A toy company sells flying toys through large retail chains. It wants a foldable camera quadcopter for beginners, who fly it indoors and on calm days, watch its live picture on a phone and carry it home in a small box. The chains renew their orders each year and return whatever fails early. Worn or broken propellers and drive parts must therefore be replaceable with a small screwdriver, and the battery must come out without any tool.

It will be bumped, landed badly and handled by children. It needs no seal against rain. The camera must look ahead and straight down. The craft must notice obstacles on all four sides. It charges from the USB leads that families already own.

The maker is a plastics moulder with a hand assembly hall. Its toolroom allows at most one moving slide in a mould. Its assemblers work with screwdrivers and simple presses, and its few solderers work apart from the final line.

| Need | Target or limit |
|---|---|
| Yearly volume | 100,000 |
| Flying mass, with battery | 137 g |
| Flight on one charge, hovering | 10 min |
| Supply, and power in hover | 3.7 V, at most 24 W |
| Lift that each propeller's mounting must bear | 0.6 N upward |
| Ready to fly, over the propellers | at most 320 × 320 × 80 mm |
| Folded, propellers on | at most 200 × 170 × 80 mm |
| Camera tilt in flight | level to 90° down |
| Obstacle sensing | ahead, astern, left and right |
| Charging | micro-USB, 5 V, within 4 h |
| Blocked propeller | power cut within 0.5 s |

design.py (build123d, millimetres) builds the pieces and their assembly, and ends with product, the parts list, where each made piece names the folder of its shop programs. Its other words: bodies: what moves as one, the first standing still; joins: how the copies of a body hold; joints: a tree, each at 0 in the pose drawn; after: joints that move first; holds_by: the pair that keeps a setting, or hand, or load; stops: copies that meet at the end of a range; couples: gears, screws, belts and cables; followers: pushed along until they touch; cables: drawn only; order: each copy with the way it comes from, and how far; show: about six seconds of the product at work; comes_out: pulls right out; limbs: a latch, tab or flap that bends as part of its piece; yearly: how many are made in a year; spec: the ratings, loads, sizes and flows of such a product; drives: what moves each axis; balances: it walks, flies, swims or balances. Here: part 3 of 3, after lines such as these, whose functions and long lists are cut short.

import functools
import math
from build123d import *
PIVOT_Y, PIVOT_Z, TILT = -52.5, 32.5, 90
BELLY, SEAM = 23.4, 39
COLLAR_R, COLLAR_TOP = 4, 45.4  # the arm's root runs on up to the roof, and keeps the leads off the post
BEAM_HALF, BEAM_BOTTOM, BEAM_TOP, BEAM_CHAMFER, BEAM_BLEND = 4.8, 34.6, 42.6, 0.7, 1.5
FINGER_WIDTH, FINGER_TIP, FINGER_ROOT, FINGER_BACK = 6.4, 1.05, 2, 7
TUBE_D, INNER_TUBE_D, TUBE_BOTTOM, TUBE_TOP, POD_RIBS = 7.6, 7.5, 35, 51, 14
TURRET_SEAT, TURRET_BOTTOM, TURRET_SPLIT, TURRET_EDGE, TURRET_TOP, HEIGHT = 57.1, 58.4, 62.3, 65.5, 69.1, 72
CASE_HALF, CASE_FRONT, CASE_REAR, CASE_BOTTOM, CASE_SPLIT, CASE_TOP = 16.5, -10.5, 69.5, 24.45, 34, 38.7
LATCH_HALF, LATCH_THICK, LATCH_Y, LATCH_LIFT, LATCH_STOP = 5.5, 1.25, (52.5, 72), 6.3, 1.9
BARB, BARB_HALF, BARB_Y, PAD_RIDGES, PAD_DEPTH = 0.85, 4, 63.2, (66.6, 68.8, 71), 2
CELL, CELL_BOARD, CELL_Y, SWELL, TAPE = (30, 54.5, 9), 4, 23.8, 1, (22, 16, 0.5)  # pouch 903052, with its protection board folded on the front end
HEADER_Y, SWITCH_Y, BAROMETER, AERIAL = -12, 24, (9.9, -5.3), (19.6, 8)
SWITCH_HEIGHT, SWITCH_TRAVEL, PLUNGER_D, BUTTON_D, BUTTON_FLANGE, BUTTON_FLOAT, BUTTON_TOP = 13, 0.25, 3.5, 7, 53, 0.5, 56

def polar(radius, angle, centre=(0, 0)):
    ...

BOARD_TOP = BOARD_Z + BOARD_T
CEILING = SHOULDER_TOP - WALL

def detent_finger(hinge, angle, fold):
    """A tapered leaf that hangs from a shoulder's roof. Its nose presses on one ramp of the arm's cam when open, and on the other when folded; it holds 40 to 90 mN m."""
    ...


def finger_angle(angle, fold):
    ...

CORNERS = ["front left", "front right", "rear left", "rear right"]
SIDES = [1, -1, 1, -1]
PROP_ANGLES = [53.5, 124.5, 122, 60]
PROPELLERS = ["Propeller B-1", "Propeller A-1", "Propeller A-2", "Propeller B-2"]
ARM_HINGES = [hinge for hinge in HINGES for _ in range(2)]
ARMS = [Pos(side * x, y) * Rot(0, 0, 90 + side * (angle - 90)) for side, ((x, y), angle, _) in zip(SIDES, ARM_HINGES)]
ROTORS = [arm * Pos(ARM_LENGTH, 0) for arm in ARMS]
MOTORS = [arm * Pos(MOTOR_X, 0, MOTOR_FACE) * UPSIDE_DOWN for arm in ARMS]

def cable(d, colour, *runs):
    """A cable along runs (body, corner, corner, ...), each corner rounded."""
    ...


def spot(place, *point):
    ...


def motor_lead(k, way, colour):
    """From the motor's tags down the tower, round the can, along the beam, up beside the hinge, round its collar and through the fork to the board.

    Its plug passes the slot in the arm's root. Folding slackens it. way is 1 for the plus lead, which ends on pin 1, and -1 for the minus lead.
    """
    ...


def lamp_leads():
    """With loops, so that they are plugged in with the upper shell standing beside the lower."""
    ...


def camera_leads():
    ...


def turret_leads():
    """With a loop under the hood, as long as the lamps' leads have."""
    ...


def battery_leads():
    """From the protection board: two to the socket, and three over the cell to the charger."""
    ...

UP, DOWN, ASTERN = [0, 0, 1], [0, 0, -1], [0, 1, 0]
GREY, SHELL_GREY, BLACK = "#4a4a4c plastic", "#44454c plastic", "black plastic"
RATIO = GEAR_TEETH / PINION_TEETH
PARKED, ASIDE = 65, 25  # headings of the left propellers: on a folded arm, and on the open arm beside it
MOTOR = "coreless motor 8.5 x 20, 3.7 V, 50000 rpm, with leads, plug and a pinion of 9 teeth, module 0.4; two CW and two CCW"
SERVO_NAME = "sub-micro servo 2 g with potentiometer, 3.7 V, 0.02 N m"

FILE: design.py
CAMERA_NAME = "VGA camera module 8 x 8 with lens and flex, 2.8 V"
SWITCH = "tactile switch 6 x 6 x 13, surface mount, 1.6 N"


def made(folder, material, finish):
    return {"folder": folder, "material": material, "finish": finish}


def bought(name, material, finish, grams):
    return {"bought": name, "material": material, "finish": finish, "grams": grams}


def copies(name, first, last=None):
    return [f"{name}-{n}" for n in range(first, (last or first) + 1)]


def put(names, way=None, travel=30):
    names = [names] if isinstance(names, str) else names
    return {"put": names, "from": list(way), "travel": travel} if way else {"put": names}


def arm_steps(n):
    return [{"group": f"spindle {n}", "steps": [put(f"Rotor shaft-{n}"), put(f"Propeller adapter-{n}", UP, 10)]},
            {"group": f"arm {n}", "steps": [
                put(f"Arm-{n}"), put(f"Bush-{2 * n - 1}", DOWN, 15), put(f"Bush-{2 * n}", UP, 12), put([f"Motor can-{n}", f"Motor shaft-{n}", f"Pinion-{n}"], DOWN, 32),
                put(f"@spindle {n}", UP, 30), put(f"Thrust washer-{n}", DOWN, 12), put(f"Main gear-{n}", DOWN, 12),
                put(f"Shaft clip-{n}", spot(Rot(ARMS[n - 1].orientation), -1, 0, 0), 4), put(f"Wire cover-{n}", DOWN, 15), put(f"Wire cover screw-{n}", DOWN, 10),
                put(f"Pod cover-{n}", DOWN, 15), put(copies("Pod screw", 3 * n - 2, 3 * n), DOWN, 12)]}]


def detent_limb(k):
    hinge, angle, fold = ARM_HINGES[k]
    box, facing = detent_finger(hinge, angle, fold).bounding_box(), finger_angle(angle, fold)
    x, y = polar(FINGER_BACK - FINGER_ROOT / 2, facing, hinge)
    x0, x1 = sorted(SIDES[k] * v for v in (box.min.X - 0.1, box.max.X + 0.1))
    return {"name": f"{CORNERS[k]} detent", "of": "Upper shell-1", "box": [[x0, box.min.Y - 0.1, BEAM_BOTTOM - 0.5], [x1, box.max.Y + 0.1, COLLAR_TOP]],
            "at": [SIDES[k] * x, y, CEILING], "axis": [*polar(1, SIDES[k] * (facing - 90)), 0], "range": [0, 4.5]}


FOLDS = [side * fold for side, (_, _, fold) in zip(SIDES, ARM_HINGES)]
SPINS = [-1, 1, 1, -1]
BOARD_PARTS = [*copies("Motor connector", 1, 4), "Video connector-1", "Servo connector-1", "Turret connector-1", "Lamp connector-1"]
NUMBERED = list(enumerate(CORNERS, 1))


def heading(k, angle):
    """The turn of rotor k that lays its blades at this heading, or at its mirror image on the right."""
    return (90 + SIDES[k] * (angle - 90) - PROP_ANGLES[k] + 90) % 180 - 90


def before_folding(k):
    """The propellers are turned by hand so that they pass each other."""
    other = (k + 2) % 4
    return {f"{CORNERS[k]} rotor": heading(k, PARKED) - FOLDS[k], f"{CORNERS[other]} rotor": heading(other, ASIDE)}


def folded(*arms):
    """These arms folded and the others open, with all propellers parallel to their neighbours."""
    turns = [FOLDS[k] * (k in arms) for k in range(4)]
    return {**{f"{c} fold": turn for c, turn in zip(CORNERS, turns)}, **{f"{c} rotor": heading(k, PARKED) - turns[k] for k, c in enumerate(CORNERS)}}


def flying(turns, tilt):
    return {**{f"{c} rotor": spin * 360 * turns for c, spin in zip(CORNERS, SPINS)}, "camera tilt": tilt}


product = {
    "name": "Foldable camera quadcopter (toy drone)",
    "yearly": 100000,
    "pieces": {
        "Lower shell": made("lower_shell", "ABS", GREY),
        "Upper shell": made("upper_shell", "ABS", SHELL_GREY),
        "Power button": made("power_button", "ABS", SHELL_GREY),
        "Arm": made("arm", "ABS", GREY),
        "Pod cover": made("pod_cover", "ABS", GREY),
        "Wire cover": made("wire_cover", "ABS", GREY),
        "Main gear": made("main_gear", "acetal (POM)", "white plastic"),
        "Rotor shaft": made("rotor_shaft", "stainless steel 420", "steel"),
        "Bush": made("bush", "sintered bronze", "bronze"),
        "Propeller adapter": made("propeller_adapter", "acetal (POM)", GREY),
        "Propeller A": made("propeller_a", "PP", "#5a5a5c plastic"),
        "Propeller B": made("propeller_b", "PP", "#5a5a5c plastic"),
        "Turret base": made("turret_base", "ABS", SHELL_GREY),
        "Turret cap": made("turret_cap", "ABS", SHELL_GREY),
        "Camera front": made("camera_front", "ABS", GREY),
        "Camera back": made("camera_back", "ABS", GREY),
        "Camera clamp": made("camera_clamp", "ABS", BLACK),
        "Battery tray": made("battery_tray", "ABS", GREY),
        "Battery lid": made("battery_lid", "ABS", GREY),
        "Flight board": made("flight_board", "FR4", "green plastic"),
        "Sensor board": made("sensor_board", "FR4", "green plastic"),
        "Charger board": made("charger_board", "FR4", "green plastic"),
        "Foam tape": made("foam_tape", "foam", "white foam"),
        "Barometer foam": made("barometer_foam", "foam", "black foam"),
        "Barometer filter": made("barometer_filter", "foam", "black foam"),
        **{name: {"bought": "TAPPING 1.7x6", "finish": "blackened steel"} for name in ("Shell screw", "Propeller screw", "Clamp screw", "Board screw")},
        **{name: {"bought": "TAPPING 1.4x5", "finish": "blackened steel"} for name in ("Pod screw", "Wire cover screw", "Turret screw", "Camera screw", "Charger screw")},
        "Thrust washer": {"bought": "NYLON M2"},
        "Shaft clip": {"bought": "DIN6799 1.5"},
        "Motor can": bought(MOTOR, "steel, nickel plated", "nickel", 5),
        "Motor shaft": bought(MOTOR, "stainless steel", "steel", 0.18),
        "Pinion": bought(MOTOR, "brass", "brass", 0.3),
        # The servo is cradled without ears
        "Tilt servo case": bought(SERVO_NAME, "ABS", BLACK, 1.9),
        "Tilt servo output": bought(SERVO_NAME, "acetal (POM)", "white plastic", 0.1),
        "Camera module": bought(CAMERA_NAME, "PC", BLACK, 0.45),
        "Camera lens": bought(CAMERA_NAME, "glass", "#2c3350 plastic", 0.05),
        "Video module": bought("2.4 GHz Wi-Fi video transmitter module, 3.7 V 0.9 W", "FR4", "blue plastic", 1.6),
        "Cell": bought("lithium polymer pouch cell 903052, 3.7 V, 1.2 Ah, 25 C, with protection board and NTC thermistor", "aluminium foil", "aluminium", 23),
        "Battery header": bought("battery blade header, 2 poles, pitch 5, 15 A", "PA6", BLACK, 0.9),
        "Battery socket": bought("battery blade socket, 2 poles, pitch 5, 15 A", "PA6", BLACK, 0.5),
        "Motor connector": bought("Molex Pico-EZmate connector 78171-0002 with plug, 3 A", "PA6", "white plastic", 0.05),
        "Video connector": bought("JST SH connector SM04B with plug", "PA6", "white plastic", 0.09),
        "Servo connector": bought("JST SH connector SM03B with plug", "PA6", "white plastic", 0.07),
        "Turret connector": bought("JST SH connector BM07B with plug", "PA6", "white plastic", 0.14),
        "Lamp connector": bought("JST SH connector BM06B with plug", "PA6", "white plastic", 0.12),
        "Power switch body": bought(SWITCH, "PA6", BLACK, 0.25),
        "Power switch plunger": bought(SWITCH, "acetal (POM)", "grey plastic", 0.13),
        "Front LED": bought("white LED 3 mm, 2.8 V 10 mA, legs clipped", "epoxy", "clear", 0.08),
        "Tail LED": bought("red LED 3 mm, 2 V 10 mA, legs clipped", "epoxy", "red plastic", 0.08),
        "Infrared emitter": bought("infrared LED 3 mm, 940 nm, 1.35 V 100 mA, legs formed", "epoxy", "#15151c plastic", 0.09),
        "Infrared receiver": bought("infrared receiver 38 kHz with a round 5 mm lens, 2.7 to 5.5 V 1 mA, legs clipped", "epoxy", "#26262a plastic", 0.25),
    },
    "bodies": {
        "frame": ["Lower shell-1"],
        **{f"{c} arm": [f"Arm-{n}", f"Pod cover-{n}", f"Wire cover-{n}", f"Wire cover screw-{n}", f"Motor can-{n}",
                        *copies("Bush", 2 * n - 1, 2 * n), *copies("Pod screw", 3 * n - 2, 3 * n)] for n, c in NUMBERED},
        **{f"{c} propeller": [PROPELLERS[n - 1], *[f"{p}-{n}" for p in ("Rotor shaft", "Main gear", "Shaft clip", "Thrust washer", "Propeller adapter", "Propeller screw")]] for n, c in NUMBERED},
        **{f"{c} armature": [f"Motor shaft-{n}", f"Pinion-{n}"] for n, c in NUMBERED},
        "camera": ["Camera front-1", "Camera back-1", "Camera module-1", "Camera lens-1", "Tilt servo output-1", *copies("Camera screw", 1, 2)],
        "battery": ["Battery tray-1", "Battery lid-1", "Cell-1", "Battery socket-1", "Charger board-1", *copies("Charger screw", 1, 2), *copies("Foam tape", 2, 3)],
        "button": ["Power button-1", "Power switch plunger-1"],
    },
    "joins": [
        *[[f"{a}-{n}", f"{b}-{n}", how] for n, _ in NUMBERED for a, b, how in (("Motor can", "Arm", "press"), ("Propeller adapter", "Rotor shaft", "overmould"))],
        *[[f"Bush-{n}", f"Arm-{(n + 1) // 2}", "press"] for n in range(1, 9)],  # each is also shut in between its shoulder and the gear or adapter
        *[[name, "Upper shell-1", "glue"] for name in (*copies("Front LED", 1, 2), "Tail LED-1")],
        ["Power button-1", "Power switch plunger-1", "press"], ["Camera module-1", "Camera front-1", "glue"], ["Camera lens-1", "Camera module-1", "glue"],
        *[[name, "Sensor board-1", "solder"] for name in (*copies("Infrared emitter", 1, 4), "Infrared receiver-1")],
        *[[name, "Flight board-1", "solder"] for name in (*BOARD_PARTS, "Battery header-1", "Power switch body-1")],
        # The tape and the barometer's frame are self-adhesive on both faces, and no glue is put on them
        ["Barometer foam-1", "Flight board-1", "glue"], ["Barometer filter-1", "Barometer foam-1", "glue"], ["Foam tape-1", "Lower shell-1", "glue"], ["Video module-1", "Foam tape-1", "glue"],
        *[[tape, other, "glue"] for tape in copies("Foam tape", 2, 3) for other in ("Battery tray-1", "Cell-1")],
        ["Battery lid-1", "Battery tray-1", "weld"],  # by ultrasound; the rim's energy director melts away and isn't drawn
    ],
    "joints": [
        *[{"name": f"{c} fold", "type": "hinge", "on": "frame", "moves": f"{c} arm", "at": spot(ARMS[n - 1], 0, 0, SEAM), "axis": UP, "range": sorted([0, FOLDS[n - 1]]),
           "holds_by": ["Upper shell-1", f"Arm-{n}"], "after": before_folding(n - 1)} for n, c in NUMBERED],
        *[{"name": f"{c} rotor", "type": "hinge", "on": f"{c} arm", "moves": f"{c} propeller", "at": spot(ROTORS[n - 1], 0, 0, TUBE_TOP), "axis": UP} for n, c in NUMBERED],
        *[{"name": f"{c} motor", "type": "hinge", "on": f"{c} arm", "moves": f"{c} armature", "at": spot(MOTORS[n - 1], 0, 0, 0), "axis": UP} for n, c in NUMBERED],
        {"name": "camera tilt", "type": "hinge", "on": "frame", "moves": "camera", "at": [0, PIVOT_Y, PIVOT_Z], "axis": [1, 0, 0], "range": [0, TILT]},
        {"name": "battery slide", "type": "slide", "on": "frame", "moves": "battery", "at": [0, CELL_Y, PIVOT_Z], "axis": ASTERN, "range": [0, CASE_REAR - CASE_FRONT],
         "comes_out": True, "after": {"battery latch": LATCH_LIFT}},
        # A finger presses the button, and the switch's own spring lifts it again
        {"name": "power button", "type": "slide", "on": "frame", "moves": "button", "at": [0, SWITCH_Y, BUTTON_FLANGE], "axis": DOWN, "range": [0, SWITCH_TRAVEL], "holds_by": "hand"},
    ],
    "stops": [*[{"joint": f"{c} fold", "at": at, "between": [f"Arm-{n}", "Lower shell-1"]} for n, c in NUMBERED for at in (0, FOLDS[n - 1])],
              {"joint": "battery slide", "at": 0, "between": ["Battery tray-1", "Lower shell-1"]}],
    "limbs": [*[detent_limb(k) for k in range(4)],
              {"name": "battery latch", "of": "Battery tray-1", "at": [0, LATCH_Y[0], CASE_BOTTOM + LATCH_THICK / 2], "axis": [1, 0, 0], "range": [0, LATCH_LIFT],
               "box": [[-LATCH_HALF - 0.5, LATCH_Y[0] + 0.1, CASE_BOTTOM - PAD_DEPTH - 0.2], [LATCH_HALF + 0.5, LATCH_Y[1] + 1, CASE_BOTTOM + LATCH_THICK + 0.2]]}],
    "followers": [{"joint": f"{c} detent", "between": [f"{c} detent", f"Arm-{n}"], "toward": -1} for n, c in NUMBERED],
    "couples": [{"follows": f"{c} motor", "drive": f"{c} rotor", "ratio": -RATIO, "between": [f"Pinion-{n}", f"Main gear-{n}"]} for n, c in NUMBERED],
    # The motor gives 0.69 mN m an ampere. Through 56:9 a rotor hovers at 5,400 rpm and 5 mN m on 1.5 A, and lifts 52 g at 6,300 rpm on 2 A.
    # Its winding has 0.43 ohm and would draw 8.5 A blocked; the controller reads each motor's shunt, holds it to 3 A (10 mN m), and stops all four after 0.2 s at that limit.
    "drives": [*[{"joint": f"{c} rotor", "by": [f"Motor can-{n}", f"Motor shaft-{n}"], "rated": 0.0057, "peak": 0.01, "speed": 37800} for n, c in NUMBERED],
               {"joint": "camera tilt", "by": ["Tilt servo case-1", "Tilt servo output-1"], "rated": 0.008, "peak": 0.02, "speed": 60}],
    "balances": True,

    # Cell, 3.7 V, 5.8 A in hover, 8.5 A at full thrust and 12.5 A with all rotors at their limit: protection board, blade socket and header, then the flight board's battery plane.
    # Battery plane: four motors, 3 A each at most (Q1 to Q4 by PWM, with shunts and freewheel diodes; two leads each to J2 to J5), tilt servo 0.2 A (J7, three cores),
    #   video module 0.25 A (J6, four cores; the camera hangs on its flex), three lamps 10 mA each (Q5; J9, two leads each).
    # 3.0 V, 0.2 A from U5, which the power switch starts and the controller holds: controller, gyro, barometer, radio, and the turret's
    #   four emitters and receiver (J8, seven cores). With it off the gates' pull-downs keep the motors off; the stop key is on the remote.
    # Pin 1 of J2 to J5 is plus. Seen on its shaft, a motor with red (plus) and blue leads turns clockwise, one with white (plus) and black anticlockwise.
    #   The shaft points down and the gears reverse it, so from above its rotor turns that same way: red and blue drive propellers B, white and black propellers A.
    # USB 5 V, 0.45 A: the charger board in the battery case, three leads to the cell and its thermistor.
    "cables": [
        *[motor_lead(k, way, colour) for k in range(4) for way, colour in zip((1, -1), ("red", "blue") if SPINS[k] < 0 else ("white", "black"))],
        *lamp_leads(), *camera_leads(), *turret_leads(), *battery_leads(),
        cable(0.5, "white", ("frame", (*AERIAL, BOARD_TOP), (*AERIAL, BOARD_TOP + 2.8), (AERIAL[0] - 1, -12, BOARD_TOP + 2.8), (AERIAL[0] + 5, -20, BOARD_TOP + 4))),  # radio aerial
    ],
    "order": [
        *[step for n, _ in NUMBERED for step in arm_steps(n)],
        {"group": "camera", "steps": [put("Camera front-1"), put(["Camera module-1", "Camera lens-1"], ASTERN, 12), put("Camera back-1", ASTERN, 10),
                                      put(copies("Camera screw", 1, 2), ASTERN, 15), put(["Tilt servo case-1", "Tilt servo output-1"], [1, 0, 0], 8)]},
        {"group": "flight board", "steps": [put("Flight board-1"), put(BOARD_PARTS, UP, 8), put(["Power switch body-1", "Power switch plunger-1"], UP, 8),
                                            put("Battery header-1", DOWN, 8), put("Barometer foam-1", UP, 8), put("Barometer filter-1", UP, 8), put("Power button-1", UP, 8)]},
        {"group": "sensor", "steps": [put("Sensor board-1"), put([*copies("Infrared emitter", 1, 4), "Infrared receiver-1"], UP, 8)]},
        {"group": "turret", "steps": [put("Turret base-1"), put("@sensor", UP, 10), put("Turret cap-1", UP, 15), put(copies("Turret screw", 1, 2), DOWN, 12)]},
        {"group": "top", "steps": [put("Upper shell-1"), {"put": copies("Front LED", 1, 2), "path": [[0, 5.5, 0], [0, 0, -15]]}, put("Tail LED-1", DOWN, 20),
                                   put("@turret", UP, 10), put(copies("Turret screw", 3, 4), DOWN)]},
        {"group": "battery", "steps": [put("Battery tray-1"), put(copies("Foam tape", 2, 3), UP, 15), put("Cell-1", UP, 15), put("Battery socket-1", UP, 15),
                                       put("Charger board-1", UP, 15), put(copies("Charger screw", 1, 2), UP, 15), put("Battery lid-1", UP, 10)]},
        put("Lower shell-1"), put("Foam tape-1", UP), put("Video module-1", UP), put("@camera", UP), put("Camera clamp-1", UP, 15), put(copies("Clamp screw", 1, 2), UP, 15),
        *[put(f"@arm {n}", UP, 20) for n, _ in NUMBERED],
        put("@flight board", UP), put(copies("Board screw", 1, 4), UP, 15), put("@top", UP, 40), put(copies("Shell screw", 1, 8), DOWN),
        put(PROPELLERS, UP, 20), put(copies("Propeller screw", 1, 4), UP, 12), put("@battery", ASTERN, 85),
    ],
    "show": [
        {"move": folded(), "seconds": 0.3},
        *[{"move": folded(*arms), "seconds": 0.7} for arms in ((2, 3), (0, 1, 2, 3), (2, 3), ())],
        {"light": True, "seconds": 0.2},
        {"move": flying(4, TILT), "seconds": 1.6, "steady": True},
        {"move": flying(8, 0), "seconds": 1.6, "steady": True},
    ],
    "spec": {"size": [None, None, HEIGHT], "grams": 137, "volts": 3.7, "watts": 24, "run_hours": 0.17, "use": "toy",
             "loads": [{"on": name, "newtons": 0.6, "way": UP} for name in PROPELLERS]},
}
